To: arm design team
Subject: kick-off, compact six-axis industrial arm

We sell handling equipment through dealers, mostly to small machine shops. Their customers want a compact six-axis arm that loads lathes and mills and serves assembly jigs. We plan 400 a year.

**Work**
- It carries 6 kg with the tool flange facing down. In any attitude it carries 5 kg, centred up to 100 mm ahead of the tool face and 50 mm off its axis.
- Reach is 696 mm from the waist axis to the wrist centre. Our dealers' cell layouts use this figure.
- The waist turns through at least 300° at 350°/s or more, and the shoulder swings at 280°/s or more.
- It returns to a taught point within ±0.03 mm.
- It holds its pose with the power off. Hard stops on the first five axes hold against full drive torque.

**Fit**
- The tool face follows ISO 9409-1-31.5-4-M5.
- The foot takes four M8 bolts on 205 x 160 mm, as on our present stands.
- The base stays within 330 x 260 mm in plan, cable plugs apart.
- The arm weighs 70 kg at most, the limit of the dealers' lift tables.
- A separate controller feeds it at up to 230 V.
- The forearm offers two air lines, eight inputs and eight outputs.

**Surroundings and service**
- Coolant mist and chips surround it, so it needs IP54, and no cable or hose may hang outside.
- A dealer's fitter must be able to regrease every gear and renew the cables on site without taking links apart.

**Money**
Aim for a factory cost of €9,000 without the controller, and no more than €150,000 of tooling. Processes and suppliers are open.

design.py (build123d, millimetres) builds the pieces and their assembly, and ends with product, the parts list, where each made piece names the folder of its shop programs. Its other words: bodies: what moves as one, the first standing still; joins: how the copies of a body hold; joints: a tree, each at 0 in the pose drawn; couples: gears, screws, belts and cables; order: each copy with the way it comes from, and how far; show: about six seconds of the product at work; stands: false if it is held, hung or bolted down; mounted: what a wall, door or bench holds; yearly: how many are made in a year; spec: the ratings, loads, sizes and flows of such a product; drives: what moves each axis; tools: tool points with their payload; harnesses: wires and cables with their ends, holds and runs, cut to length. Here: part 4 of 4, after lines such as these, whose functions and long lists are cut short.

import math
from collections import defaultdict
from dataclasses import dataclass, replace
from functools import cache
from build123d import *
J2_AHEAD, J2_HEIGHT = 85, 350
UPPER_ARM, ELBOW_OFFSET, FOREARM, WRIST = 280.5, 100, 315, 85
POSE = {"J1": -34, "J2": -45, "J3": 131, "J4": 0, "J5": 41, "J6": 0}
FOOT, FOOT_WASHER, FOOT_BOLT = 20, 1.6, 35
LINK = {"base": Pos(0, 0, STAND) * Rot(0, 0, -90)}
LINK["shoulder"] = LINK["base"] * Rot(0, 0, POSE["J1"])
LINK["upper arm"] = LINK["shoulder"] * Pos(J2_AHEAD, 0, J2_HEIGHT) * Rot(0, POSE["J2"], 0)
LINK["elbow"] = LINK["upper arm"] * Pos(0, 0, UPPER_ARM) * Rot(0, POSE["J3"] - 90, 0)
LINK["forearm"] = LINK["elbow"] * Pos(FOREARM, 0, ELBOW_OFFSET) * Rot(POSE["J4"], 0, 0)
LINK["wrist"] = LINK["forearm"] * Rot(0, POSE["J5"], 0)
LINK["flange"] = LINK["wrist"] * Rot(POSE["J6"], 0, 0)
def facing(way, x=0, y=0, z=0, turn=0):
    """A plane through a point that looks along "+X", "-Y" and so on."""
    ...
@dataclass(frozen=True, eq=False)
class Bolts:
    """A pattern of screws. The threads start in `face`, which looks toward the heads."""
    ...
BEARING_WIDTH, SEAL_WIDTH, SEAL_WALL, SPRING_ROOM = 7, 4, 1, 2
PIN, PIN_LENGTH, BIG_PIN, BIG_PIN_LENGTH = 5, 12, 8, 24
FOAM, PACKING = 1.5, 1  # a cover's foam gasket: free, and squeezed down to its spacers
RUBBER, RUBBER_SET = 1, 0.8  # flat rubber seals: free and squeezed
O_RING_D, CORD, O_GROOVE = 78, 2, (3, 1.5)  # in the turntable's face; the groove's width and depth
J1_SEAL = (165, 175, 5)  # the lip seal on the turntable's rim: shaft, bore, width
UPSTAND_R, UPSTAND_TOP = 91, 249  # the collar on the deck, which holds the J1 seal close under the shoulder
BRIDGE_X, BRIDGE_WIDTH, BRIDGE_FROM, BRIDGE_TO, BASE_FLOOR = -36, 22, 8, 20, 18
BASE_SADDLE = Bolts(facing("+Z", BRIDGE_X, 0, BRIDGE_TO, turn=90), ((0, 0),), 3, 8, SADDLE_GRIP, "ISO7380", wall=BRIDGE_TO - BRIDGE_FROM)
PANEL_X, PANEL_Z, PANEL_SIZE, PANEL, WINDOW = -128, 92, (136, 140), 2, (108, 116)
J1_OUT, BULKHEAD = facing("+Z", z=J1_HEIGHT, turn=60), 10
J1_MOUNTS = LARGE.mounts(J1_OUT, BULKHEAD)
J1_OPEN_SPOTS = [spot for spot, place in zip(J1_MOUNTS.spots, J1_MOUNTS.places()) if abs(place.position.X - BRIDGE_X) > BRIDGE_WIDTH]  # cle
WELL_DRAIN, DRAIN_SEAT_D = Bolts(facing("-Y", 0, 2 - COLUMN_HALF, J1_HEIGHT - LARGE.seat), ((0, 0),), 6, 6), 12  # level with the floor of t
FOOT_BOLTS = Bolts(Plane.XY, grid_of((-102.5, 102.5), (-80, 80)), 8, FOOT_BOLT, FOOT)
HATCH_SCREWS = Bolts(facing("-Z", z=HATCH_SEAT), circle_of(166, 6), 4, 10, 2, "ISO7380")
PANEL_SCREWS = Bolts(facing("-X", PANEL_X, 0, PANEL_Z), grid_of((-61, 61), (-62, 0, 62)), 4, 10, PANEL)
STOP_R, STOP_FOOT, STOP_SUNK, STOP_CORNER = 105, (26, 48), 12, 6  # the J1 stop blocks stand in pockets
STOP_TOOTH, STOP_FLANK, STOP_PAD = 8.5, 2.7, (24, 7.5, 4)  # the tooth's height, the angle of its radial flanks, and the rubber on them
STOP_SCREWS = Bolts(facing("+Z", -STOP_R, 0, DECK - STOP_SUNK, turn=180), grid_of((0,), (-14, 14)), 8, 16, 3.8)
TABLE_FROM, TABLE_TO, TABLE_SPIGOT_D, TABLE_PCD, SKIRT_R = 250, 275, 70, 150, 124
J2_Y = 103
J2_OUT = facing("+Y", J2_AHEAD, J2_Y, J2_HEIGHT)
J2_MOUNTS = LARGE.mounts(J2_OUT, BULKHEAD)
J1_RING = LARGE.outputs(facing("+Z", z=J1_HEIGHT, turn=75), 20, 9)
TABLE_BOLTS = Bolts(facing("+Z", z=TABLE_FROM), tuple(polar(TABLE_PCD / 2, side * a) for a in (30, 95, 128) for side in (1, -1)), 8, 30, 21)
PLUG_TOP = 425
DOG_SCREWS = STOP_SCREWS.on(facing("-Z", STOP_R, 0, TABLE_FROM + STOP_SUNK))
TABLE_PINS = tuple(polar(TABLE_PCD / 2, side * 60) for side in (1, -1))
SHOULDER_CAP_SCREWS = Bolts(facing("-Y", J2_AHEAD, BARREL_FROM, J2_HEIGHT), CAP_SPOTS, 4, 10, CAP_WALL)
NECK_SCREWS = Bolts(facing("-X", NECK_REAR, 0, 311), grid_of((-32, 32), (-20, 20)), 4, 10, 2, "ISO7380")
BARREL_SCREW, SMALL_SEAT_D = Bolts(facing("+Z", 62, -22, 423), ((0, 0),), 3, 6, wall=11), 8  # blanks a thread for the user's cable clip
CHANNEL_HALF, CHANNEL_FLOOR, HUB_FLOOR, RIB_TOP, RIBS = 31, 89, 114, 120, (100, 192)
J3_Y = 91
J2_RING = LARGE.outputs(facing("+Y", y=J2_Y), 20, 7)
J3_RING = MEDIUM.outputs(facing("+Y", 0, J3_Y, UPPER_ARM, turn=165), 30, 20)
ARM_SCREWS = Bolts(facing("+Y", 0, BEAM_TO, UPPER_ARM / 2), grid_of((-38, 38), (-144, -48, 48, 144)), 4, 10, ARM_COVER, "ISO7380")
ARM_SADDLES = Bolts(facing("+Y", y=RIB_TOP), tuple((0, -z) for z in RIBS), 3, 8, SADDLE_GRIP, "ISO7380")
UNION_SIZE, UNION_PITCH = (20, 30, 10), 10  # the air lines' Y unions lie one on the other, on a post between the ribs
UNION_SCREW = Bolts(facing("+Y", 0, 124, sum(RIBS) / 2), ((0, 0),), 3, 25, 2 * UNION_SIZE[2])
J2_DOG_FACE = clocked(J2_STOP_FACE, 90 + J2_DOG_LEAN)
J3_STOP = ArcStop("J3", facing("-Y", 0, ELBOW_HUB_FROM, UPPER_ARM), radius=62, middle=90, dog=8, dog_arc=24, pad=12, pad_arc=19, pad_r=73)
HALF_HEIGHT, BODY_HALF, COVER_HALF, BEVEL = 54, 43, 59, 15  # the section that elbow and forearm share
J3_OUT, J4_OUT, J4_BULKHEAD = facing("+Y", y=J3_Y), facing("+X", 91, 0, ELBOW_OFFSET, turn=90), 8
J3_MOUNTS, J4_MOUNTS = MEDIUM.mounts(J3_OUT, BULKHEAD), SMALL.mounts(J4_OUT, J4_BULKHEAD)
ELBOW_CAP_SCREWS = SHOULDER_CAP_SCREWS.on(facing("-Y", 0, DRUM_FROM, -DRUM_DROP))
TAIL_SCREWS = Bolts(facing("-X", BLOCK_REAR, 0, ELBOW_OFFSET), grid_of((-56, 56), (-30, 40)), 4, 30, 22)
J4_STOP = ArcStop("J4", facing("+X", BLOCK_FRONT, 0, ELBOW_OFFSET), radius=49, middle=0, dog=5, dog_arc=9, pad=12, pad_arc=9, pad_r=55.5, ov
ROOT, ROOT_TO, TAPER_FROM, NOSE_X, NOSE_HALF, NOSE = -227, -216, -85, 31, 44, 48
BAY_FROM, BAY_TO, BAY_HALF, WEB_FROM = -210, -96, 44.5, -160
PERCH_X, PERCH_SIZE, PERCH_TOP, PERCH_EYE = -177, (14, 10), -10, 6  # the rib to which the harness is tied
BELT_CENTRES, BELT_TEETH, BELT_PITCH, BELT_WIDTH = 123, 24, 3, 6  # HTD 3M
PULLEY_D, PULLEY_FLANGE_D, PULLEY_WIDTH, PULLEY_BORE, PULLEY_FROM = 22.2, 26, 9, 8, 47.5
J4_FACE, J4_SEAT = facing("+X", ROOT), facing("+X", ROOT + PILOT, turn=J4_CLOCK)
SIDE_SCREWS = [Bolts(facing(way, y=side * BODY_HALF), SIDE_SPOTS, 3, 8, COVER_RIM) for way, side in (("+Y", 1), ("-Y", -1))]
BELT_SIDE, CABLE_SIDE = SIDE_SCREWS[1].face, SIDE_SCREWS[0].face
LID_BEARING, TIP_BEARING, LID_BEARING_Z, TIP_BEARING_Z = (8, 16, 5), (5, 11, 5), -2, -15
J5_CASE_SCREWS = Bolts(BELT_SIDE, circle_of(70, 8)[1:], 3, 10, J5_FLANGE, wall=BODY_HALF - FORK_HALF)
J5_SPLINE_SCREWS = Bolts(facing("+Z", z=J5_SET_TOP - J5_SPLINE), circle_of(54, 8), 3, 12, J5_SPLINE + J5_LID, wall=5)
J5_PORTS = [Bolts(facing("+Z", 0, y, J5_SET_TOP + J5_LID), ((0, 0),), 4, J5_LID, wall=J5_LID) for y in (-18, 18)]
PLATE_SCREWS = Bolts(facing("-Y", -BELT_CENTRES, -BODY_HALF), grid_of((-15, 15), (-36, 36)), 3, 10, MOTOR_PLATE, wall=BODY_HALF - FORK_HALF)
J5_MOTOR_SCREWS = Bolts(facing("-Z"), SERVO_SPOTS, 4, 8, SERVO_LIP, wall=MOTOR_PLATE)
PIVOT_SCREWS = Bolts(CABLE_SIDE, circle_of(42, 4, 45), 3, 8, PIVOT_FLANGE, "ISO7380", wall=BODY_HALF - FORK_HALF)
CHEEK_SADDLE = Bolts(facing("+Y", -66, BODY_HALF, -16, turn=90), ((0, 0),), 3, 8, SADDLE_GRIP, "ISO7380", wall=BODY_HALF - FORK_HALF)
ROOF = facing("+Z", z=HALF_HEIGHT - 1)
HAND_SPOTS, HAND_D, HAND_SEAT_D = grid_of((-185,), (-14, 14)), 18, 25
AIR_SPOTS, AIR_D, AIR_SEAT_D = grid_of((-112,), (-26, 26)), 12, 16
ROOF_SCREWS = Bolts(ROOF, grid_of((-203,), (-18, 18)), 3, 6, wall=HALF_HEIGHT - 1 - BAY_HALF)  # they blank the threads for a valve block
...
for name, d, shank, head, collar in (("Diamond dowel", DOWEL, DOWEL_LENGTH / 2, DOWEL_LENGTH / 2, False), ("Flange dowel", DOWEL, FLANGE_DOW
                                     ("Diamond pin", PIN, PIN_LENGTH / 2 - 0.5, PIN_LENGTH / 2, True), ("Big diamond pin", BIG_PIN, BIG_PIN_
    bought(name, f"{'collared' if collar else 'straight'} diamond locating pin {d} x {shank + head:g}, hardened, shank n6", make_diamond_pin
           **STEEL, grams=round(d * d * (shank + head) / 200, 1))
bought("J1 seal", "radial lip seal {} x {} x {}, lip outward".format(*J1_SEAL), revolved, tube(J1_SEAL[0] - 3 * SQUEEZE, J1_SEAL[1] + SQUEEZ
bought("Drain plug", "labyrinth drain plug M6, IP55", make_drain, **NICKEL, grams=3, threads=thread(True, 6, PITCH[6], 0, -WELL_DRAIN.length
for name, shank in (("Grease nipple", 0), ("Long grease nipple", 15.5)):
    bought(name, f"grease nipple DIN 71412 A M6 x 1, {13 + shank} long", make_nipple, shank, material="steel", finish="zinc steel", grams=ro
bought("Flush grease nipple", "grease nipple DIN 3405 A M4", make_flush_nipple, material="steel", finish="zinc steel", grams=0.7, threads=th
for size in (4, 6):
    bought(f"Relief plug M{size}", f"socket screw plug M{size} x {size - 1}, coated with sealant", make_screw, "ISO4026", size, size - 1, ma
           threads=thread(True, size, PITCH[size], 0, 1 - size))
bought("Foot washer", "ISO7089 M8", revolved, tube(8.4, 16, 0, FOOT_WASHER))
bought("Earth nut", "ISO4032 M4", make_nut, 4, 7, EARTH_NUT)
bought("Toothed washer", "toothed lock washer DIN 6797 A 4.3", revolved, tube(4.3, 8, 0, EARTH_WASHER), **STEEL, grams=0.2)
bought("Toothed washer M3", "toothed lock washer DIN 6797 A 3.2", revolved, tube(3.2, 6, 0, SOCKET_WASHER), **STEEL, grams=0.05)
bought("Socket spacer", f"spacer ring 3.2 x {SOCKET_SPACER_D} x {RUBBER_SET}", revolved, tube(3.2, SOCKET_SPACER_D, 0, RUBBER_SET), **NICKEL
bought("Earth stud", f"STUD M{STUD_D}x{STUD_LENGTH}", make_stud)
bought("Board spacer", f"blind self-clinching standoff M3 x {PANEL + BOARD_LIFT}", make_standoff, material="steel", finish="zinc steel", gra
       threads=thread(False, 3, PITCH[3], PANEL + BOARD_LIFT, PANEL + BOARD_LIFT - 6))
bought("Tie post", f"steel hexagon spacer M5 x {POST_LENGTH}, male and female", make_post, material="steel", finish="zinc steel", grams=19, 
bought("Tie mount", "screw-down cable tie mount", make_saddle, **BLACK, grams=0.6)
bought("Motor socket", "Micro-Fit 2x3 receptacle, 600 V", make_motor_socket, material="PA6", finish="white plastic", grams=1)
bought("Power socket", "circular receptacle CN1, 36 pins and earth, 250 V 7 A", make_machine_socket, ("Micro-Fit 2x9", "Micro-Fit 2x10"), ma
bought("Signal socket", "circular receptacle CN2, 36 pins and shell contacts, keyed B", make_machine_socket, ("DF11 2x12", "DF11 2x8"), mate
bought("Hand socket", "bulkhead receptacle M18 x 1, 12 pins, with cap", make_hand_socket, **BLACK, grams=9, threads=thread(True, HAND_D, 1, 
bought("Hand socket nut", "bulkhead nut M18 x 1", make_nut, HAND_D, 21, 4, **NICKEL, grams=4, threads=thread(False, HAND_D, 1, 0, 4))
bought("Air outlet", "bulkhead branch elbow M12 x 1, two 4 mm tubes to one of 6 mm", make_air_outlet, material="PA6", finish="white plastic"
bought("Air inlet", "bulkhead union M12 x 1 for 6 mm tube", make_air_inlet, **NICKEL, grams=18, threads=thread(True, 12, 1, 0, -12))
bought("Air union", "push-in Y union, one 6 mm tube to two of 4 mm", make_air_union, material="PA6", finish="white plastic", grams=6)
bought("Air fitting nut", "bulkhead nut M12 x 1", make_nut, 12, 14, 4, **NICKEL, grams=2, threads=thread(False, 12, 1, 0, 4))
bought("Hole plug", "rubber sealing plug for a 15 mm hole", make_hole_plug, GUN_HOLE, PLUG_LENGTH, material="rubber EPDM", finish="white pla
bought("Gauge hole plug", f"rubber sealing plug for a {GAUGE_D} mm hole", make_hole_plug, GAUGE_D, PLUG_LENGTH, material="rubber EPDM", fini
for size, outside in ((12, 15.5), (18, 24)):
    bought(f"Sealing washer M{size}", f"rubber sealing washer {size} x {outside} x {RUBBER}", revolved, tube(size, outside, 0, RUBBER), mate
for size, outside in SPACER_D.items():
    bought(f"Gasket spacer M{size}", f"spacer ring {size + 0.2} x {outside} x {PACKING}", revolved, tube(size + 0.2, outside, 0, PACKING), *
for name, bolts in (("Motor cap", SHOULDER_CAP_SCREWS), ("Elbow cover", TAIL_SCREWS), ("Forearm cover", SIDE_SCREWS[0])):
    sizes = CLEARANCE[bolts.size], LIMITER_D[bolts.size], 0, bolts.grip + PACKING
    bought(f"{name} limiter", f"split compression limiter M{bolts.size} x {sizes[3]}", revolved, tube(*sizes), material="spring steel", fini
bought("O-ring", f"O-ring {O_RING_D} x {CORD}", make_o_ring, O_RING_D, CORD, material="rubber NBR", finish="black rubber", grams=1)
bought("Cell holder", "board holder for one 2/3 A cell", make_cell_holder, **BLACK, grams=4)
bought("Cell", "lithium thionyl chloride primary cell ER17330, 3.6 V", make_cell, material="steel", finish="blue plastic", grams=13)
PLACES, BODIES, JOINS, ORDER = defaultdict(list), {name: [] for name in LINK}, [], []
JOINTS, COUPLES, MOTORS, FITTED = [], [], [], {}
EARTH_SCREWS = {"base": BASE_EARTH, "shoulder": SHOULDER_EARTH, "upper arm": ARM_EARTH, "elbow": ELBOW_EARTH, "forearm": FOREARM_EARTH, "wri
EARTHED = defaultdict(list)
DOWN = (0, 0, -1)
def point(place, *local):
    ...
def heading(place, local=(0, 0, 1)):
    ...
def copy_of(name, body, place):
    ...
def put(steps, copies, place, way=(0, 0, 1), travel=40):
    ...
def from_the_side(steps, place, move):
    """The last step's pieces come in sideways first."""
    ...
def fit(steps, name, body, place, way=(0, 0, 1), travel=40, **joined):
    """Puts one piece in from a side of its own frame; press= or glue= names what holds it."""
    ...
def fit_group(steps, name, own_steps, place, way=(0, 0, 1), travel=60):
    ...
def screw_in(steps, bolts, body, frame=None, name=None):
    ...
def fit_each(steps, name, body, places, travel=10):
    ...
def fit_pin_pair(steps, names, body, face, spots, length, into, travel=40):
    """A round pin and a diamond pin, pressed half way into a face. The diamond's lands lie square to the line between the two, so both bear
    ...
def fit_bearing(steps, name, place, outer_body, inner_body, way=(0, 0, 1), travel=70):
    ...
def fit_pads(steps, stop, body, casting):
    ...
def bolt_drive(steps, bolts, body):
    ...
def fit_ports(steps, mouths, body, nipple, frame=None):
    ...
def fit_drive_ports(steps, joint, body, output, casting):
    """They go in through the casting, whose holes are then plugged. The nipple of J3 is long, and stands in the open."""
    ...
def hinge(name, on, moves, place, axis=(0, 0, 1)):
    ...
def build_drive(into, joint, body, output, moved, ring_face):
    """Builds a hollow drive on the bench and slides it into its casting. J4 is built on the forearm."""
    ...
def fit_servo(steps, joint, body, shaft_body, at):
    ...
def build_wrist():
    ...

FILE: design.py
def build_fork():
    link, steps = LINK["forearm"], []
    cheek, motor_at = link * BELT_SIDE.location, link * PLATE_SCREWS.face.location
    housing = fit(steps, "Wrist housing", "wrist", LINK["wrist"])
    for name, way, side in (("Pivot bearing", "+Y", 1), ("Wrist bearing", "-Y", -1)):
        rings = fit_bearing(steps, name, link * facing(way, y=side * (WRIST_HALF - BEARING_WIDTH)).location, "wrist", "forearm")
        JOINS.append([rings[0], housing, "press"])
    fit_pads(steps, J5_STOP, "wrist", housing)
    fit_group(ORDER, "wrist", steps, link, (1, 0, 0), 150)
    fit(ORDER, "J5 housing", "forearm", cheek)  # pushed in by hand; the preload holds the inner ring against its shoulder
    screw_in(ORDER, J5_CASE_SCREWS, "forearm")
    cable_side = link * CABLE_SIDE.location
    fit(ORDER, "J5 stop pin", "forearm", cable_side * Pos(*J5_PIN_SPOT), press="Forearm-1")
    fit(ORDER, "Pivot shim", "forearm", cable_side * Pos(0, 0, WRIST_HALF - BODY_HALF))
    fit(ORDER, "Wrist pivot", "forearm", cable_side, press="Pivot bearing inner-1")  # against an anvil in the wrist, which is still empty
    screw_in(ORDER, PIVOT_SCREWS, "forearm")
    fit(ORDER, "Gauge hole plug", "forearm", cable_side * Pos(*J5_GAUGE, 3), press="Forearm-1")
    fit(ORDER, "J5 flexspline", "wrist", LINK["wrist"] * BELT_SIDE.location)  # centred by a mandrel in the tip bearing's seat
    screw_in(ORDER, J5_HUB_SCREWS, "wrist")
    fit(ORDER, "J5 circular spline", "forearm", cheek)
    steps = []
    shaft = fit(steps, "J5 wave generator", "J5 input", cheek)
    for name, z, body, way in (("Tip bearing", TIP_BEARING_Z, "wrist", -1), ("Lid bearing", LID_BEARING_Z, "forearm", 1)):
        JOINS.append([fit_bearing(steps, name, cheek * Pos(0, 0, z), body, "J5 input", (0, 0, way))[1], shaft, "press"])
    fit_group(ORDER, "J5 input shaft", steps, cheek)
    fit(ORDER, "J5 lid", "forearm", cheek)
    screw_in(ORDER, J5_SPLINE_SCREWS, "forearm", cheek)
    fit_ports(ORDER, J5_PORTS, "forearm", "Flush grease nipple", cheek)
    steps = []
    fit(steps, "Motor plate", "forearm", motor_at)
    fit_servo(steps, "J5", "forearm", "J5 rotor", motor_at)
    screw_in(steps, J5_MOTOR_SCREWS, "forearm", motor_at)
    # the two pulleys' flanges stand on opposite sides of the belt
    lift, set_screw = PULLEY_FROM - BODY_HALF, replace(SET_SCREW, standard="ISO4026", grip=FLAT + SET_SCREW.length - PULLEY_D / 2)
    driver_at, driven_at = motor_at * Pos(0, 0, lift), cheek * Pos(0, 0, lift + PULLEY_WIDTH) * Rot(180, 0, 0)
    driver = fit(steps, "Pulley", "J5 rotor", driver_at)
    screw_in(steps, set_screw, "J5 rotor", driver_at)
    fit_group(ORDER, "J5 motor", steps, motor_at, travel=110)
    driven = fit(ORDER, "Pulley", "J5 input", driven_at, DOWN)
    screw_in(ORDER, set_screw, "J5 input", driven_at)
    ORDER.append({"put": [copy_of("Belt", "forearm", cheek * Pos(-BELT_CENTRES / 2, 0, lift + (PULLEY_WIDTH - BELT_WIDTH) / 2))], "in_place": "wound"})  # an endless belt, slipped over the pulleys
    screw_in(ORDER, PLATE_SCREWS, "forearm")  # tightened with the belt under tension
    hinge("J5 input", "forearm", "J5 input", cheek, DOWN)
    hinge("J5 rotor", "forearm", "J5 rotor", motor_at, DOWN)
    COUPLES.append({"follows": "J5 rotor", "drive": "J5 input", "between": [driver, driven], "belt": "Belt-1"})


PANEL_AT = LINK["base"] * PANEL_SCREWS.face.location * Pos(0, 0, PACKING) * Rot(0, 0, 180)
BOARD_AT = PANEL_AT * Pos(0, BOARD_Y, -BOARD_LIFT) * Rot(0, 180, 0)


def bonded_corner(spot):
    """A socket's upper, outer screw."""
    return max(SOCKET_SPOTS, key=lambda corner: (corner[0] * spot[0], corner[1]))


def socket_screws(spot, bonded):
    spots = [(x, -y) for x, y in SOCKET_SPOTS if ((x, y) == bonded_corner(spot)) == bonded]
    return replace(SOCKET_THREADS, spots=spots, grip=SOCKET_THREADS.grip + EARTH_RING * bonded)


def build_panel():
    steps, outside = [], PANEL_AT * Pos(0, 0, PANEL)
    panel = fit(steps, "Connector panel", "base", PANEL_AT)
    for name, spots in (("Earth stud", [EARTH_SPOT]), ("Board spacer", shifted(BOARD_SPOTS, (0, BOARD_Y)))):
        for spot in spots:
            fit(steps, name, "base", outside * Pos(*spot) * Rot(180, 0, 0), DOWN, press=panel)
    for name, spot in (("Power socket", POWER_SPOT), ("Signal socket", SIGNAL_SPOT)):
        fit(steps, "Socket gasket", "base", outside * Pos(*spot))
        fit_each(steps, "Socket spacer", "base", [outside * Pos(x, y) for x, y in shifted(SOCKET_SPOTS, spot)])
        fit(steps, name, "base", outside * Pos(*spot, RUBBER_SET))
        fit_each(steps, "Toothed washer M3", "base", [PANEL_AT * Pos(x, y) * Rot(180, 0, 0) for x, y in shifted(SOCKET_SPOTS, spot)])
        screw_in(steps, socket_screws(spot, bonded=False), "base", outside * Pos(*spot, RUBBER_SET))
    for spot in INLET_SPOTS:
        fit(steps, "Sealing washer M12", "base", outside * Pos(*spot))
        fit(steps, "Air inlet", "base", outside * Pos(*spot, RUBBER_SET))
        fit(steps, "Air fitting nut", "base", PANEL_AT * Pos(*spot) * Rot(180, 0, 0))
    fit(steps, "Toothed washer", "base", PANEL_AT * Pos(*EARTH_SPOT) * Rot(180, 0, 0))
    # the bonding leads go under each socket's fourth screw and the stud's first nut
    for spot in (POWER_SPOT, SIGNAL_SPOT):
        screw_in(steps, socket_screws(spot, bonded=True), "base", outside * Pos(*spot, RUBBER_SET))
    fit(steps, "Earth nut", "base", PANEL_AT * Pos(*EARTH_SPOT, -EARTH_STACK) * Rot(180, 0, 0))
    board = fit(steps, "Battery board", "base", BOARD_AT)
    screw_in(steps, Bolts(Plane.XY, BOARD_SPOTS, 3, 6, BOARD), "base", BOARD_AT)
    for x, y in shifted(CELL_SPOTS, (sum(CELL_PEGS) / 2, 0)):
        holder = fit(steps, "Cell holder", "base", BOARD_AT * Pos(x, y, BOARD), solder=board)
        fit(steps, "Cell", "base", BOARD_AT * facing("-X", x, y, BOARD + CELL_HEIGHT).location, (0, -1, 0), snap=holder)
    lay_gasket("Panel gasket", "base", PANEL_SCREWS)
    fit_group(ORDER, "connector panel", steps, PANEL_AT)
    screw_in(ORDER, replace(PANEL_SCREWS, grip=PANEL + PACKING), "base")


def bolt_on(name, body, bolts, steps=ORDER):
    """A piece that is drawn on its own joint face, with its screws."""
    fit(steps, name, body, LINK[body] * bolts.face.location)
    return screw_in(steps, bolts, body)


def lay_gasket(gasket, body, bolts, spacers=True):
    fit(ORDER, gasket, body, LINK[body] * bolts.face.location)
    if spacers:
        fit_each(ORDER, f"Gasket spacer M{bolts.size}", body, [LINK[body] * place for place in bolts.places()])


def close_with(cover, gasket, body, bolts):
    """Sheet covers bear on spacers in the gasket's holes. In moulded ones the screws bear on steel limiters, which stand on the casting."""
    sheet, face = "steel" in PIECES[cover]["material"], LINK[body] * bolts.face.location
    lay_gasket(gasket, body, bolts, sheet)
    steps = ORDER if sheet else []
    copy = fit(steps, cover, body, face * Pos(0, 0, PACKING))
    if not sheet:
        for place in bolts.places():
            fit(steps, f"{cover} limiter", body, LINK[body] * place, press=copy)
        fit_group(ORDER, f"{copy} with limiters", steps, face)
    screw_in(ORDER, replace(bolts, grip=bolts.grip + PACKING), body)

def build_arm():
    for joint, on, moves, at, axis in (("J1", "base", "shoulder", (0, 0, 222), (0, 0, 1)), ("J2", "shoulder", "upper arm", (0, J2_Y - 12, 0), (0, 1, 0)),
                                       ("J3", "upper arm", "elbow", (0, J3_Y - 10, 0), (0, 1, 0)), ("J4", "elbow", "forearm", (ROOT - 7, 0, 0), (1, 0, 0)),
                                       ("J5", "forearm", "wrist", (0, 0, 0), (0, 1, 0)), ("J6", "wrist", "flange", (J6_FACE - 5, 0, 0), (1, 0, 0))):
        hinge(joint, on, moves, LINK[moves] * Pos(*at), axis)
    ORDER.append({"put": [copy_of("Base", "base", LINK["base"])]})
    bolt_on("Stop block", "base", STOP_SCREWS)
    bolt_on("Tie mount", "base", BASE_SADDLE)
    build_drive(ORDER, "J1", "base", J1_OUT, "shoulder", J1_RING.face)
    bolt_drive(ORDER, replace(J1_MOUNTS, spots=J1_OPEN_SPOTS), "base")
    bolt_drive(ORDER, replace(J1_MOUNTS, spots=[spot for spot in J1_MOUNTS.spots if spot not in J1_OPEN_SPOTS]), "base")  # past the bridge, with a ball-end key
    ORDER[-1] = {"put": ORDER[-1]["put"], "path": [heading(LINK["base"], move) for move in ((0, 0, -130), (42, 0, 0), (0, 0, -80))]}
    fit_drive_ports(ORDER, "J1", "base", J1_OUT, "Base-1")
    fit(ORDER, "Drain plug", "base", LINK["base"] * WELL_DRAIN.face.location)
    fit(ORDER, "J1 seal", "base", LINK["base"] * Pos(0, 0, UPSTAND_TOP - J1_SEAL[2]), press="Base-1")
    fit(ORDER, "Turntable", "shoulder", LINK["shoulder"])
    screw_in(ORDER, J1_RING, "shoulder")
    fit(ORDER, "O-ring", "shoulder", LINK["shoulder"] * Pos(0, 0, TABLE_FROM - O_GROOVE[1] / 2))
    fit_pin_pair(ORDER, ("Big pin", "Big diamond pin"), "shoulder", LINK["shoulder"] * TABLE_BOLTS.face.location, TABLE_PINS, BIG_PIN_LENGTH, "Turntable-1")
    steps = []
    fit(steps, "Shoulder", "shoulder", LINK["shoulder"])
    bolt_on("Stop block", "shoulder", DOG_SCREWS, steps)
    for way, side in (("+Y", 1), ("-Y", -1)):
        flank = Rot(0, 0, side * STOP_FLANK) * facing(way, STOP_R, 0, TABLE_FROM - STOP_TOOTH + STOP_PAD[1] / 2).location
        fit(steps, "J1 stop pad", "shoulder", LINK["shoulder"] * flank, travel=10, glue="Stop block-2")
    fit_group(ORDER, "shoulder", steps, LINK["shoulder"])
    screw_in(ORDER, TABLE_BOLTS, "shoulder")
    for spot in TABLE_BOLTS.spots[:2]:
        fit(ORDER, "Hole plug", "shoulder", LINK["shoulder"] * Pos(*spot, PLUG_TOP), press="Shoulder-1")
    build_drive(ORDER, "J2", "shoulder", J2_OUT, "upper arm", J2_RING.face)
    bolt_drive(ORDER, J2_MOUNTS, "shoulder")
    fit_drive_ports(ORDER, "J2", "shoulder", J2_OUT, "Shoulder-1")
    steps = []
    arm = fit(steps, "Upper arm", "upper arm", LINK["upper arm"])
    fit(steps, "J2 buffer", "upper arm", LINK["upper arm"] * J2_DOG_FACE.location, glue=arm)
    fit_pads(steps, J3_STOP, "upper arm", arm)
    fit_group(ORDER, "upper arm", steps, LINK["upper arm"], (0, 1, 0))
    screw_in(ORDER, J2_RING, "upper arm")
    steps = []
    elbow = fit(steps, "Elbow", "elbow", LINK["elbow"])
    fit_pads(steps, J4_STOP, "elbow", elbow)
    build_drive(steps, "J3", "elbow", J3_OUT, "upper arm", J3_RING.face)
    bolt_drive(steps, J3_MOUNTS, "elbow")
    fit_drive_ports(steps, "J3", "elbow", J3_OUT, elbow)
    fit_group(ORDER, "elbow", steps, LINK["elbow"], (0, -1, 0))
    screw_in(ORDER, J3_RING, "upper arm")
    build_drive(ORDER, "J4", "elbow", J4_OUT, "forearm", J4_SEAT)
    bolt_drive(ORDER, J4_MOUNTS, "elbow")
    fit_drive_ports(ORDER, "J4", "elbow", J4_OUT, elbow)
    for name, nut, size, spots in (("Hand socket", "Hand socket nut", HAND_D, HAND_SPOTS), ("Air outlet", "Air fitting nut", AIR_D, AIR_SPOTS)):
        for spot in spots:
            fit(ORDER, f"Sealing washer M{size}", "forearm", LINK["forearm"] * ROOF.location * Pos(*spot))
            fit(ORDER, name, "forearm", LINK["forearm"] * ROOF.location * Pos(*spot, RUBBER_SET))
            fit(ORDER, nut, "forearm", LINK["forearm"] * facing("-Z", *spot, BAY_HALF, turn=90).location, travel=22)
            from_the_side(ORDER, LINK["forearm"], (0, 130, 0))
    for body, bolts in (("shoulder", BARREL_SCREW), ("forearm", ROOF_SCREWS)):
        screw_in(ORDER, bolts, body)
    build_fork()
    build_wrist()
    build_panel()
    for body, bolts in (("upper arm", ARM_SADDLES), ("forearm", CHEEK_SADDLE)):
        for place in bolts.places():
            fit(ORDER, "Tie mount", body, LINK[body] * place)
        screw_in(ORDER, bolts, body)
    for height in (0, UNION_SIZE[2]):
        fit(ORDER, "Air union", "upper arm", LINK["upper arm"] * UNION_SCREW.places(height)[0])
    screw_in(ORDER, UNION_SCREW, "upper arm")
    for body, bolts in EARTH_SCREWS.items():
        for place in bolts.places():
            FITTED["wired after"] = fit(ORDER, "Toothed washer", body, LINK[body] * place, travel=20)
            EARTHED[body].append((FITTED["wired after"], LINK[body] * place))
    # once the harnesses are in, their earth rings are screwed down and the covers go on
    fit(ORDER, "Earth nut", "base", PANEL_AT * Pos(*EARTH_SPOT, -EARTH_STACK - EARTH_NUT - EARTH_RING) * Rot(180, 0, 0), travel=62)
    from_the_side(ORDER, LINK["base"], (0, 0, -120))
    for body, bolts in EARTH_SCREWS.items():
        screw_in(ORDER, replace(bolts, grip=EARTH_WASHER + EARTH_RING), body, name="Link earth screw")
    close_with("Bottom plate", "Bottom gasket", "base", HATCH_SCREWS)
    close_with("Neck cover", "Neck gasket", "shoulder", NECK_SCREWS)
    close_with("Motor cap", "Cap gasket", "shoulder", SHOULDER_CAP_SCREWS)
    close_with("Motor cap", "Cap gasket", "elbow", ELBOW_CAP_SCREWS)
    close_with("Elbow cover", "Elbow gasket", "elbow", TAIL_SCREWS)
    close_with("Arm cover", "Arm gasket", "upper arm", ARM_SCREWS)
    for bolts in SIDE_SCREWS:
        close_with("Forearm cover", "Forearm gasket", "forearm", bolts)
    close_with("Wrist cover", "Wrist gasket", "wrist", RIDGE_SCREWS)
    # last, the finished robot is bolted to its stand
    for side in (1, -1):
        bolts = replace(FOOT_BOLTS, spots=[p for p in FOOT_BOLTS.spots if p[1] * side > 0], grip=FOOT + FOOT_WASHER)
        put(ORDER, [copy_of("Foot washer", "base", LINK["base"] * place) for place in bolts.places(FOOT)], LINK["base"], travel=10)
        from_the_side(ORDER, LINK["base"], (0, 60 * side, 0))
        screw_in(ORDER, bolts, "base", name="Foot bolt")
        from_the_side(ORDER, LINK["base"], (0, 60 * side, 0))
    for name in ("Foot bolt", "Cap screw M8x30", "Cap screw M6x20", "Cap screw M4x30", "Cap screw M4x16"):
        PIECES[name]["finish"] = "nickel"


build_arm()

# ---------------------------------------------------------------- wiring
# The controller stands in a cabinet of its own. Its two-channel stop circuit cuts the amplifiers and the brake rail.
# It fuses each rail, and each amplifier guards its motor against overload.
#   Motors: six amplifiers, 200 V three-phase, 5 / 4 / 2.9 / 1.4 / 0.9 / 0.6 A -> CN1 -> U, V, W and earth to each motor's socket.
#   Brakes: 24 V, 0.3 A each, one output an axis -> CN1 -> a pair to the same sockets.
#   Encoders: 5 V, 0.5 A in all, and six serial pairs -> CN2 -> battery board -> a screened supply and a screened pair to each encoder.
#   Backup: two lithium cells on the battery board, each behind a fuse, a resistor and a diode, on a core of the same cables.
#     The encoders change over inside, and report the cells' voltage.
#   Earth: CN1 -> the panel's stud -> a screw of its own in base, shoulder, upper arm, elbow, forearm and wrist; and a lead to the shell of each socket.
#   Screens: the encoders' end on the panel, through the board's standoffs; the hand cables' on the shell of CN2.
#   Hand: 24 V, 0.5 A; on each of two sockets four inputs and four outputs, by a screened cable each to CN2.
#   Air: two lines at 0.5 MPa. Each is a 6 mm tube up to the upper arm, and two 4 mm tubes side by side through J3 and J4.
# The harness parts in the upper arm, at four plug pairs and two unions. Both halves are finished and tested on the bench; their plugs pass the drives one by one.
# Through the joints the wires, cables and tubes lie loose and greased in a braid, and are tied with the joint at the middle of its travel.
# The twist gathers where they lie on an axis, so no cable is thicker than 2.6 mm there. The tubes pass each tie in a loose PTFE
# sleeve, and twist over their whole length; the sleeves are not drawn
POWER_WIRE = {"J1": ("AWG18", 5), "J2": ("AWG20", 4), "J3": ("AWG22", 2.9), "J4": ("AWG24", 1.4), "J5": ("AWG24", 0.9), "J6": ("AWG24", 0.6)}
ENCODER_CORES = (("+5V", "red", 0.08), ("GND", "black", 0.08), ("{}_A", "blue", 0.02), ("{}_B", "white", 0.02), ("VBAT", "orange", 0.001), ("SHIELD", "grey", 0))
HAND_CORES = (("24V", "brown", 0.25), ("0V", "blue", 0.25),
              *(core for way in ("IN", "OUT") for core in (*((f"{way}{k}", colour, 0.05) for k, colour in enumerate(("white", "green", "yellow", "pink"), 1)), (f"{way}_SHIELD", "grey", 0))))
ENCODER_PINS, ENCODER_SPLIT, HAND_SPLIT = [range(1, 7)], [(1, 2, 5, 6), (3, 4, 6)], [range(3, 8), range(8, 13)]  # the pins of each cable
SCREENED_D = {3: 2.2, 4: 2.4, 5: 2.6, 6: 3}  # by the number of cores, with the drain wire
ARM_PAIRS = {"motors 3-4": ("Micro-Fit 2x6", -23, 55), "motors 5-6": ("Micro-Fit 2x6", 23, 55), "encoders": ("DF11 2x12", -14.5, 48), "hands": ("DF11 2x12", 14.5, 48)}  # place across the channel, length of the tails
ARM_PAIR_Y = 124
MOTOR_PLUGS = (("power", "Micro-Fit 2x3"), ("encoder", "DF11 2x3"))
J6_PAIR = {"power": (-124, 26, -39), "encoder": (-124, 38, -40)}  # where the wrist's harness plugs into the arm's, under the J5 motor


def end_at(copy, kind, mouth, **more):
    return {"on": copy, "by": kind, "at": point(mouth, 0, 0, 0), "out": heading(mouth), "row": heading(mouth, (1, 0, 0)), **more}


def tie(copy, link, at, along):
    return {"tie": copy, "at": point(LINK[link], *at), "along": heading(LINK[link], along)}


def led(link, *points):
    return [point(LINK[link], *p) for p in points]


def socket_mouth(name, row):
    return PLACES[name][0] * SOCKET_MOUTHS[row].location


def earth_ring(link, way, number=0):
    washer, place = EARTHED[link][number]
    return {"on": washer, "by": "ring M4", "at": point(place, 0, 0, EARTH_WASHER), "out": heading(LINK[link], way), "row": heading(place)}


def inline_plug(use, kind, way, **more):
    return end_at("Forearm-1", kind, LINK["forearm"] * facing(way, *J6_PAIR[use]).location, keyed="marked J6", **more)


def arm_plugs(way, other):
    return {name: end_at("Upper arm-1", kind, LINK["upper arm"] * facing(way, x, ARM_PAIR_Y, sum(RIBS) / 2, turn=int(way[0] + "90")).location, keyed=f"marked {name}", mates=f"{other}.{name}")
            for name, (kind, x, _) in ARM_PAIRS.items()}


def arm_pins(joint):
    """Where a joint's motor and encoder pass the upper arm's plugs: the plug, and the count of the pins before theirs."""
    k = list(POSE).index(joint) - 2
    return (list(ARM_PAIRS)[k // 2], 6 * (k % 2)), ("encoders", 6 * k)


def drive_plugs(joint):
    return {f"{joint} {use}": end_at(FITTED[joint, use][0], kind, FITTED[joint, use][1], keyed=f"marked {joint}") for use, kind in MOTOR_PLUGS}


def fitting(name, number, mouth):
    return end_at(f"{name}-{number}", "fitting", PLACES[name][number - 1] * mouth.location)


def wire(net, pin, source, target, kind, load):
    return [net, *(f"{plug}.{before + pin}" for plug, before in (source, target)), kind, load]


def earth_wires(*rings):
    return [["PE", f"{a}.1", f"{b}.1", f"AWG{18 if a == 'earth' else 20} PTFE green-yellow", 0] for a, b in zip(rings, rings[1:])]


def motor_wires(joint, source, target):
    size, amps = POWER_WIRE[joint]
    cores = (("U", size, "red", amps), ("V", size, "white", amps), ("W", size, "black", amps), ("PE", size, "green-yellow", 0), ("BRAKE+", "AWG26", "yellow", 0.3), ("BRAKE-", "AWG26", "blue", 0.3))
    return [wire(f"{joint}_{net}", pin, source, target, f"{gauge} PTFE 600 V {colour}", load) for pin, (net, gauge, colour, load) in enumerate(cores, 1)]


def screened(cores, split, source, target):
    return [{"kind": f"{len(pins)}x0.08 screened twisted robot cable", "d": SCREENED_D[len(pins)], "from": source[0], "to": target[0],
             "cores": [[net, str(source[1] + pin), str(target[1] + pin), colour, load] for pin, (net, colour, load) in enumerate(cores, 1) if pin in pins]} for pins in split]


def encoder_cables(joint, source, target, split=ENCODER_SPLIT):
    return screened([(net.format(joint), colour, load) for net, colour, load in ENCODER_CORES], split, source, target)


def hand_lines(number, source, target):
    """The supply wires and the signal cables of one hand socket."""
    cores = [(f"HAND{number}_{net}", colour, load) for net, colour, load in HAND_CORES]
    return [wire(net, pin, source, target, f"AWG28 PTFE 600 V {colour}", load) for pin, (net, colour, load) in enumerate(cores[:2], 1)], screened(cores, HAND_SPLIT, source, target)


def braided(*run):
    return {"via": list(run), "cover": "braid"}


def lower_harness():
    """From the panel through J1 and J2 to the upper arm."""
    ends = {"power A": end_at("Power socket-1", "Micro-Fit 2x9", socket_mouth("Power socket", 0), keyed="key A"),
            "power B": end_at("Power socket-1", "Micro-Fit 2x10", socket_mouth("Power socket", 1), keyed="key B"),
            "earth": {"on": "Earth stud-1", "by": "ring M4", "at": point(PANEL_AT, *EARTH_SPOT, -EARTH_STACK - EARTH_NUT), "out": heading(PANEL_AT, (-1, 0, 0)), "row": heading(PANEL_AT, DOWN)},
            "hand": end_at("Signal socket-1", "DF11 2x12", socket_mouth("Signal socket", 0)),
            "encoders A": {"board": "Battery board-1", "ref": "J2", "keyed": "marked ENC 1-3"}, "encoders B": {"board": "Battery board-1", "ref": "J3", "keyed": "marked ENC 4-6"},
            "base earth": earth_ring("base", (1, 0, 0)), "shoulder earth": earth_ring("shoulder", (-0.8, 0, -0.6)), "arm earth": earth_ring("upper arm", (0, 0, 1)),
            **drive_plugs("J1"), **drive_plugs("J2"), **arm_plugs("-Z", "Upper")}
    wires, cables = [["PE", "power B.19", "earth.1", "AWG18 flex green-yellow", 0], *earth_wires("earth", "base earth", "shoulder earth", "arm earth")], []
    for k, joint in enumerate(POSE):
        bank, before = "AB"[k // 3], 6 * (k % 3)
        power, encoder = arm_pins(joint) if k > 1 else ((f"{joint} power", 0), (f"{joint} encoder", 0))
        wires += motor_wires(joint, (f"power {bank}", before), power)
        cables += encoder_cables(joint, (f"encoders {bank}", before), encoder, ENCODER_SPLIT if k else ENCODER_PINS)
    for k, before in ((1, 0), (2, len(HAND_CORES))):
        ends[f"air in {k}"], ends[f"union {k}"] = fitting("Air inlet", k, facing("-Z", z=-12)), fitting("Air union", k, UNION_MOUTHS[0])
        supply, signals = hand_lines(k, ("hand", before), ("hands", before))
        wires += supply
        cables += [*signals, {"kind": "PU hose 6x4", "d": 6, "from": f"air in {k}", "to": f"union {k}"}]
    holds = {"base": tie("Tie mount-1", "base", (BRIDGE_X, 0, BRIDGE_TO + 15.5), (1, 0, 0)),
             "shoulder": tie("Tie post-1", "shoulder", (J2_AHEAD - 63.5, -26, J2_HEIGHT), (0, -1, 0)),
             "arm low": tie("Tie mount-2", "upper arm", (0, RIB_TOP + 14, RIBS[0]), (0, 0, 1))}
    # the runs from the panel lie in loops, so that it folds out for new cells with everything plugged in
    runs = [["earth", 200, *led("base", (-108, -30, 80), (-85, -48, 78), (-70, -35, 55), (-72, -5, 38)), "base"],
            ["power A", 160, *led("base", (-90, 38, 52), (-66, 56, 45), (-62, 40, 34), (-72, 12, 32)), "base"],
            ["power B", 170, *led("base", (-90, 36, 68), (-62, 54, 64), (-58, 40, 48), (-72, 12, 38)), "base"],
            ["hand", 160, *led("base", (-90, -38, 52), (-66, -56, 45), (-62, -40, 34), (-72, -12, 32)), "base"],
            ["air in 1", 250, *led("base", (-80, 2, 40), (-56, 26, 34), (-80, 50, 28), (-104, 26, 26), (-80, 3, 28)), "base"],
            ["air in 2", 255, *led("base", (-80, -2, 62), (-56, -26, 54), (-80, -50, 38), (-104, -26, 32), (-80, -4, 32)), "base"],
            braided("encoders A", 240, *led("base", (-84, -4, 98), (-66, -26, 86), (-84, -48, 76), (-100, -24, 68), (-80, -3, 46)), "base"),
            braided("encoders B", 225, *led("base", (-84, 24, 98), (-62, 34, 86), (-80, 52, 78), (-100, 26, 72), (-80, 4, 46)), "base"),
            ["base", 110, *led("base", (5, -12, 32), (16, -32, 22)), "base earth"],
            ["shoulder", 130, *led("shoulder", (30, -62, 366), (62, -80, 374)), "shoulder earth"],
            ["base", 90, *led("base", (-8, 22, 45)), "J1 power"], ["base", 95, *led("base", (10, -16, 42)), "J1 encoder"],
            braided("base", 530, *led("base", (-8, 0, 48), (0, 0, 85), (0, 0, 170), (0, 0, 250)), *led("shoulder", (-10, -8, 285), (-32, -10, 315), (-28, 18, 336), (2, 26, 346), (20, 4, 350)), "shoulder"),
            ["shoulder", 140, *led("shoulder", (36, -74, 338), (70, -88, 322)), "J2 power"], ["shoulder", 145, *led("shoulder", (36, -74, 362), (70, -86, 380)), "J2 encoder"],
            braided("shoulder", 435, *led("shoulder", (25, -72, 350), (54, -98, 350), (83, -76, 350), (85, -40, 350), (85, 40, 350)), *led("upper arm", (0, 100, 0), (0, 126, 12), (0, 137, 45)), "arm low"),
            *(["arm low", tail, plug] for plug, (*_, tail) in ARM_PAIRS.items()), ["arm low", 31.5, "union 1"], ["arm low", 32, "union 2"], ["arm low", 35, "arm earth"]]
    return {"name": "Lower", "after": FITTED["wired after"], "ends": ends, "holds": holds, "runs": runs, "wires": wires, "cables": cables}


def upper_harness():
    """From the upper arm through J3 and J4 to the forearm."""
    ends = {**arm_plugs("+Z", "Lower"), **drive_plugs("J3"), **drive_plugs("J4"), **drive_plugs("J5"),
            **{f"J6 {use}": inline_plug(use, kind, "-X", mates=f"Wrist.{use}") for use, kind in MOTOR_PLUGS},
            "arm earth": earth_ring("upper arm", (0, 0, 1), 1), "elbow earth": earth_ring("elbow", (-0.8, 0, -0.6)), "forearm earth": earth_ring("forearm", (-1, 0, 0))}
    wires, cables, tubes = earth_wires("arm earth", "elbow earth", "forearm earth"), [], []
    for joint in list(POSE)[2:]:
        power, encoder = arm_pins(joint)
        wires += motor_wires(joint, power, (f"{joint} power", 0))
        cables += encoder_cables(joint, encoder, (f"{joint} encoder", 0))
    for k, before in ((1, 0), (2, len(HAND_CORES))):
        ends[f"hand {k}"] = end_at(f"Hand socket-{k}", "DF11 2x6", PLACES["Hand socket"][k - 1] * HAND_MOUTH.location, keyed=f"marked HC{k}")
        supply, signals = hand_lines(k, ("hands", before), (f"hand {k}", 0))
        wires += supply
        cables += signals
        for twin, start, end in zip("ab", UNION_MOUTHS[1:], AIR_MOUTHS):
            union, outlet = f"union {k}{twin}", f"air out {k}{twin}"
            ends[union], ends[outlet] = fitting("Air union", k, start), fitting("Air outlet", k, end)
            cables.append({"kind": "PU hose 4x2.5", "d": 4, "from": union, "to": outlet})
            tubes += [[union, 30 + 2 * k, "arm high"], ["forearm", 85, outlet]]
    holds = {"arm high": tie("Tie mount-3", "upper arm", (0, RIB_TOP + 14, RIBS[1]), (0, 0, 1)),
             "elbow": tie("Tie post-2", "elbow", (-51.5, -36, 0), (0, 1, 0)),
             "forearm": tie("Forearm-1", "forearm", (PERCH_X, 0, PERCH_TOP + 8), (1, 0, 0))}
    runs = [*([plug, tail, "arm high"] for plug, (*_, tail) in ARM_PAIRS.items()), *tubes, ["arm high", 102, "arm earth"],
            ["elbow", 130, *led("elbow", (-48, -70, 14), (-20, -92, 18)), "elbow earth"],
            ["forearm", 145, *led("forearm", (-150, 30, 14), (-128, 44, 26)), "forearm earth"],
            braided("arm high", 435, *led("upper arm", (0, 138, 240), (0, 128, 270), (0, 98, UPPER_ARM)), *led("elbow", (0, 30, 0), (0, -45, 0), (6, -90, 0), (-24, -116, 0), (-55, -88, 0)), "elbow"),
            ["elbow", 125, *led("elbow", (-42, -74, -14), (-12, -84, -28)), "J3 power"], ["elbow", 135, *led("elbow", (-42, -74, 14), (-12, -82, 28)), "J3 encoder"],
            ["elbow", 135, *led("elbow", (-52, -14, 25), (-62, -20, 70), (-60, -24, 96)), "J4 power"], ["elbow", 150, *led("elbow", (-48, 8, 22), (-60, 24, 65), (-60, 24, 95)), "J4 encoder"],
            braided("elbow", 490, *led("elbow", (-50, 2, 10), (-52, 24, 42), (-72, 38, 70), (-102, 38, 84), (-119, 18, 95), (-100, 0, 100), (-25, 0, 100), (40, 0, 100), (105, 0, 100)), "forearm"),
            ["forearm", 60, "J5 power"], ["forearm", 60, "J5 encoder"],
            ["forearm", 90, *led("forearm", (-150, -10, 16)), "hand 1"], ["forearm", 90, *led("forearm", (-150, 10, 16)), "hand 2"],
            ["forearm", 70, "J6 power"], ["forearm", 80, "J6 encoder"]]
    return {"name": "Upper", "after": FITTED["wired after"], "ends": ends, "holds": holds, "runs": runs, "wires": wires, "cables": cables}

def wrist_harness():
    """From two plug pairs in the forearm through the J5 pivot. The motor's housings go on once the leads are through its clip."""
    ends = {"forearm earth": earth_ring("forearm", (-1, 0, 0), 1), "wrist earth": earth_ring("wrist", (-1, 0, 0))}
    for use, kind in MOTOR_PLUGS:
        socket, mouth = FITTED["J6", use]
        ends[use] = inline_plug(use, kind, "+X", mates=f"Upper.J6 {use}")
        ends[f"J6 {use}"] = end_at(socket, kind, mouth, keyed="marked J6", fitted_in_place=True)
    holds = {"cheek": tie("Tie mount-4", "forearm", (-66, BODY_HALF + 8, -16), (1, 0, 0)),
             "wrist": {"by": "J6 motor-1", "at": point(LINK["wrist"], J6_CLIP, 0, 24), "along": heading(LINK["wrist"], (1, 0, 0))}}
    runs = [["power", 75, "cheek"], ["encoder", 65, "cheek"], ["forearm earth", 80, *led("forearm", (-112, 52, 2), (-98, 52, -12)), "cheek"],
            ["cheek", 245, *led("forearm", (-25, 52, -8), (0, 46, -2)), *led("wrist", (3, 31, -2), (-18, 21, -9), (-46, 19, -12), (-66, 8, 2), (-54, 1, 22)), "wrist"],
            ["wrist", 32, "J6 power"], ["wrist", 35, "J6 encoder"], ["wrist", 40, "wrist earth"]]
    wires = [*motor_wires("J6", ("power", 0), ("J6 power", 0)), *earth_wires("forearm earth", "wrist earth")]
    cables = encoder_cables("J6", ("encoder", 0), ("J6 encoder", 0), ENCODER_PINS)
    return {"name": "Wrist", "after": FITTED["wired after"], "ends": ends, "holds": holds, "runs": runs, "wires": wires, "cables": cables}


def bonding_lead(number, spot):
    """From a flange screw of a machine socket to the earth stud."""
    corner, side = bonded_corner(spot), math.copysign(1, spot[0])
    washer = f"Toothed washer M3-{len(SOCKET_SPOTS) * number + SOCKET_SPOTS.index(corner) + 1}"
    rings = {"shell": (washer, shifted([corner], spot)[0], SOCKET_WASHER, (-side, 0.3, 0)), "stud": ("Toothed washer-1", EARTH_SPOT, EARTH_WASHER + number * EARTH_RING, (side, 0.3, 0))}
    ends = {name: {"on": on, "by": f"ring M{3 if name == 'shell' else STUD_D}", "at": point(PANEL_AT, *at, -height), "out": heading(PANEL_AT, way), "row": heading(PANEL_AT, DOWN)}
            for name, (on, at, height, way) in rings.items()}
    return {"name": f"CN{number + 1} bond", "after": "Toothed washer-1", "ends": ends, "runs": [["shell", 32, "stud"]], "wires": [["PE", "shell.1", "stud.1", "AWG18 flex green-yellow", 0]]}


LINK_NETS = ("+5V", "GND", *(f"{joint}_{line}" for joint in POSE for line in "AB"), "SHIELD")
HARNESSES = [
    lower_harness(),
    upper_harness(),
    wrist_harness(),
    *(bonding_lead(number, spot) for number, spot in enumerate((POWER_SPOT, SIGNAL_SPOT))),
    {"name": "Signal link", "after": "Battery board-1",
     "ends": {"socket": end_at("Signal socket-1", "DF11 2x8", socket_mouth("Signal socket", 1)), "board": {"board": "Battery board-1", "ref": "J1"}},
     "runs": [{"via": ["socket", 70, *led("base", (-92, -32, 86)), "board"], "cover": "twisted"}],
     "wires": [[net, f"socket.{pin}", f"board.{pin}", "AWG26 flex " + {1: "red", 2: "black", 15: "grey"}.get(pin, ("white", "blue")[pin % 2]), 0.5 if pin < 3 else 0.02] for pin, net in enumerate(LINK_NETS, 1)]},
]


def copies(name):
    build, sizes = BUILDERS[name]
    piece = build(*sizes)
    return [place * piece for place in PLACES[name]]


if __name__ == "__main__":
    assembly = Compound(children=[
        *copies("Base"),  # Base
        *copies("Shoulder"),  # Shoulder
        *copies("Upper arm"),  # Upper arm
        *copies("Elbow"),  # Elbow
        *copies("Forearm"),  # Forearm
        *copies("Wrist housing"),  # Wrist housing
        *copies("Motor cap"),  # Motor cap
        *copies("Elbow cover"),  # Elbow cover
        *copies("Forearm cover"),  # Forearm cover
        *copies("Turntable"),  # Turntable
        *copies("Stop block"),  # Stop block
        *copies("J1 stop pad"),  # J1 stop pad
        *copies("J2 buffer"),  # J2 buffer
        *copies("J3 stop pad"),  # J3 stop pad
        *copies("J4 stop pad"),  # J4 stop pad
        *copies("J5 stop pad"),  # J5 stop pad
        *copies("J4 stop dog"),  # J4 stop dog
        *copies("J5 stop pin"),  # J5 stop pin
        *copies("J5 housing"),  # J5 housing
        *copies("J5 lid"),  # J5 lid
        *copies("Wrist pivot"),  # Wrist pivot
        *copies("Pulley"),  # Pulley
        *copies("Wrist plate"),  # Wrist plate
        *copies("Tool flange"),  # Tool flange
        *copies("Arm cover"),  # Arm cover
        *copies("Socket gasket"),  # Socket gasket
        *copies("Arm gasket"),  # Arm gasket
        *copies("Bottom gasket"),  # Bottom gasket
        *copies("Panel gasket"),  # Panel gasket
        *copies("Neck gasket"),  # Neck gasket
        *copies("Cap gasket"),  # Cap gasket
        *copies("Elbow gasket"),  # Elbow gasket
        *copies("Forearm gasket"),  # Forearm gasket
        *copies("Wrist gasket"),  # Wrist gasket
        *copies("Bottom plate"),  # Bottom plate
        *copies("Neck cover"),  # Neck cover
        *copies("Wrist cover"),  # Wrist cover
        *copies("Connector panel"),  # Connector panel
        *copies("Motor plate"),  # Motor plate
        *copies("Battery board"),  # Battery board
        *copies("Motor housing 32"),  # Motor housing 32
        *copies("End bell 32"),  # End bell 32
        *copies("Rotor shaft 32"),  # Rotor shaft 32
        *copies("Cable sleeve 32"),  # Cable sleeve 32
        *copies("Sleeve bush 32"),  # Sleeve bush 32
        *copies("Stator 32"),  # Stator 32
        *copies("Rotor 32"),  # Rotor 32
        *copies("Brake 32"),  # Brake 32
        *copies("Brake disc 32"),  # Brake disc 32
        *copies("Encoder 32"),  # Encoder 32
        *copies("Encoder disc 32"),  # Encoder disc 32
        *copies("Bearing 40 outer"),  # Bearing 40 outer
        *copies("Bearing 40 inner"),  # Bearing 40 inner
        *copies("Wave spring 52"),  # Wave spring 52
        *copies("Snap ring 40"),  # Snap ring 40
        *copies("Shaft seal 40"),  # Shaft seal 40
        *copies("Motor housing 25"),  # Motor housing 25
        *copies("End bell 25"),  # End bell 25
        *copies("Rotor shaft 25"),  # Rotor shaft 25
        *copies("Cable sleeve 25"),  # Cable sleeve 25
        *copies("Sleeve bush 25"),  # Sleeve bush 25
        *copies("Stator 25"),  # Stator 25
        *copies("Rotor 25"),  # Rotor 25
        *copies("Brake 25"),  # Brake 25
        *copies("Brake disc 25"),  # Brake disc 25
        *copies("Encoder 25"),  # Encoder 25
        *copies("Encoder disc 25"),  # Encoder disc 25
        *copies("Bearing 35 outer"),  # Bearing 35 outer
        *copies("Bearing 35 inner"),  # Bearing 35 inner
        *copies("Wave spring 47"),  # Wave spring 47
        *copies("Snap ring 35"),  # Snap ring 35
        *copies("Shaft seal 35"),  # Shaft seal 35
        *copies("Motor housing 20"),  # Motor housing 20
        *copies("End bell 20"),  # End bell 20
        *copies("Rotor shaft 20"),  # Rotor shaft 20
        *copies("Cable sleeve 20"),  # Cable sleeve 20
        *copies("Sleeve bush 20"),  # Sleeve bush 20
        *copies("Stator 20"),  # Stator 20
        *copies("Rotor 20"),  # Rotor 20
        *copies("Brake 20"),  # Brake 20
        *copies("Brake disc 20"),  # Brake disc 20
        *copies("Encoder 20"),  # Encoder 20
        *copies("Encoder disc 20"),  # Encoder disc 20
        *copies("Bearing 30 outer"),  # Bearing 30 outer
        *copies("Bearing 30 inner"),  # Bearing 30 inner
        *copies("Wave spring 42"),  # Wave spring 42
        *copies("Snap ring 30"),  # Snap ring 30
        *copies("Shaft seal 30"),  # Shaft seal 30
        *copies("J1 flexspline"),  # J1 flexspline
        *copies("J1 circular spline"),  # J1 circular spline
        *copies("J1 wave generator"),  # J1 wave generator
        *copies("J2 flexspline"),  # J2 flexspline
        *copies("J2 circular spline"),  # J2 circular spline
        *copies("J2 wave generator"),  # J2 wave generator
        *copies("J3 flexspline"),  # J3 flexspline
        *copies("J3 circular spline"),  # J3 circular spline
        *copies("J3 wave generator"),  # J3 wave generator
        *copies("J4 flexspline"),  # J4 flexspline
        *copies("J4 circular spline"),  # J4 circular spline
        *copies("J4 wave generator"),  # J4 wave generator
        *copies("J5 motor"),  # J5 motor
        *copies("J5 motor shaft"),  # J5 motor shaft
        *copies("J6 motor"),  # J6 motor
        *copies("J6 motor shaft"),  # J6 motor shaft
        *copies("J5 circular spline"),  # J5 circular spline
        *copies("J5 flexspline"),  # J5 flexspline
        *copies("J5 wave generator"),  # J5 wave generator
        *copies("J6 circular spline"),  # J6 circular spline
        *copies("J6 flexspline"),  # J6 flexspline
        *copies("J6 wave generator"),  # J6 wave generator
        *copies("Wrist bearing outer"),  # Wrist bearing outer
        *copies("Wrist bearing inner"),  # Wrist bearing inner
        *copies("Pivot bearing outer"),  # Pivot bearing outer
        *copies("Pivot bearing inner"),  # Pivot bearing inner
        *copies("Lid bearing outer"),  # Lid bearing outer
        *copies("Lid bearing inner"),  # Lid bearing inner
        *copies("Tip bearing outer"),  # Tip bearing outer
        *copies("Tip bearing inner"),  # Tip bearing inner
        *copies("Pivot shim"),  # Pivot shim
        *copies("Belt"),  # Belt
        *copies("Key"),  # Key
        *copies("Dowel"),  # Dowel
        *copies("Flange dowel"),  # Flange dowel
        *copies("Pin"),  # Pin
        *copies("Big pin"),  # Big pin
        *copies("Diamond dowel"),  # Diamond dowel
        *copies("Diamond pin"),  # Diamond pin
        *copies("Big diamond pin"),  # Big diamond pin
        *copies("J1 seal"),  # J1 seal
        *copies("Drain plug"),  # Drain plug
        *copies("Grease nipple"),  # Grease nipple
        *copies("Long grease nipple"),  # Long grease nipple
        *copies("Flush grease nipple"),  # Flush grease nipple
        *copies("Relief plug M4"),  # Relief plug M4
        *copies("Relief plug M6"),  # Relief plug M6
        *copies("Foot washer"),  # Foot washer
        *copies("Earth nut"),  # Earth nut
        *copies("Toothed washer"),  # Toothed washer
        *copies("Toothed washer M3"),  # Toothed washer M3
        *copies("Socket spacer"),  # Socket spacer
        *copies("Earth stud"),  # Earth stud
        *copies("Board spacer"),  # Board spacer
        *copies("Tie post"),  # Tie post
        *copies("Tie mount"),  # Tie mount
        *copies("Motor socket"),  # Motor socket
        *copies("Power socket"),  # Power socket
        *copies("Signal socket"),  # Signal socket
        *copies("Hand socket"),  # Hand socket
        *copies("Hand socket nut"),  # Hand socket nut
        *copies("Air outlet"),  # Air outlet
        *copies("Air inlet"),  # Air inlet
        *copies("Air union"),  # Air union
        *copies("Air fitting nut"),  # Air fitting nut
        *copies("Hole plug"),  # Hole plug
        *copies("Gauge hole plug"),  # Gauge hole plug
        *copies("Sealing washer M12"),  # Sealing washer M12
        *copies("Sealing washer M18"),  # Sealing washer M18
        *copies("Gasket spacer M3"),  # Gasket spacer M3
        *copies("Gasket spacer M4"),  # Gasket spacer M4
        *copies("Motor cap limiter"),  # Motor cap limiter
        *copies("Elbow cover limiter"),  # Elbow cover limiter
        *copies("Forearm cover limiter"),  # Forearm cover limiter
        *copies("O-ring"),  # O-ring
        *copies("Cell holder"),  # Cell holder
        *copies("Cell"),  # Cell
        *copies("Cap screw M8x16"),  # Cap screw M8x16
        *copies("Button screw M3x8"),  # Button screw M3x8
        *copies("Cap screw M5x90"),  # Cap screw M5x90
        *copies("Cap screw M3x40"),  # Cap screw M3x40
        *copies("Set screw M3x3"),  # Set screw M3x3
        *copies("Drive screw M6x20"),  # Drive screw M6x20
        *copies("Cap screw M6x20"),  # Cap screw M6x20
        *copies("Cap screw M8x30"),  # Cap screw M8x30
        *copies("Cap screw M4x70"),  # Cap screw M4x70
        *copies("Drive screw M5x20"),  # Drive screw M5x20
        *copies("Cap screw M4x30"),  # Cap screw M4x30
        *copies("Cap screw M3x8"),  # Cap screw M3x8
        *copies("Cap screw M3x25"),  # Cap screw M3x25
        *copies("Cap screw M3x65"),  # Cap screw M3x65
        *copies("Drive screw M4x16"),  # Drive screw M4x16
        *copies("Cap screw M3x6"),  # Cap screw M3x6
        *copies("Cap screw M3x10"),  # Cap screw M3x10
        *copies("Cap screw M4x10"),  # Cap screw M4x10
        *copies("Cap screw M3x12"),  # Cap screw M3x12
        *copies("Cap screw M4x8"),  # Cap screw M4x8
        *copies("Set screw M3x6"),  # Set screw M3x6
        *copies("Cap screw M4x12"),  # Cap screw M4x12
        *copies("Cap screw M4x16"),  # Cap screw M4x16
        *copies("Link earth screw"),  # Link earth screw
        *copies("Button screw M4x10"),  # Button screw M4x10
        *copies("Foot bolt"),  # Foot bolt
    ])

product = {
    "name": "Compact six-axis industrial arm, 6 kg",
    "yearly": 400,
    "pieces": PIECES,
    "bodies": BODIES,
    "joins": JOINS,
    "joints": JOINTS,  # the controller also limits J2 and J3 together, so that the wrist stays off the base
    "couples": COUPLES,
    "drives": sorted(MOTORS, key=lambda motor: motor["joint"]),
    # 6 kg is the most, with the flange down; the rated load is 5 kg
    "tools": [{"on": "Tool flange-1", "at": point(LINK["flange"], WRIST, 0, 0), "payload_kg": 6}],
    "harnesses": HARNESSES,
    "order": ORDER,
    "stands": False,
    "mounted": ["Base-1", *(f"Foot bolt-{k}" for k in (1, 2, 3, 4))],
    "show": [{"move": {"J1": -20, "J2": 85, "J3": -25, "J5": -7}, "seconds": 1.3},
             {"move": {"J2": 45, "J3": -30, "J5": 38, "J6": 90}, "seconds": 0.8},
             {"move": {"J1": 155, "J2": 55, "J3": -25, "J4": 90, "J5": 0, "J6": -180}, "seconds": 1.6},
             {"move": {"J2": 85, "J3": -75, "J4": 0, "J5": -47, "J6": 200}, "seconds": 1.0},
             {"move": {"J1": 0, "J2": 0, "J3": 0, "J4": 0, "J5": 0, "J6": 0}, "seconds": 1.6}],
    "spec": {"grams": 58000, "volts": 230, "ip": 54, "mates": [["Tool flange-1", "PCD 31.5"]]},
}
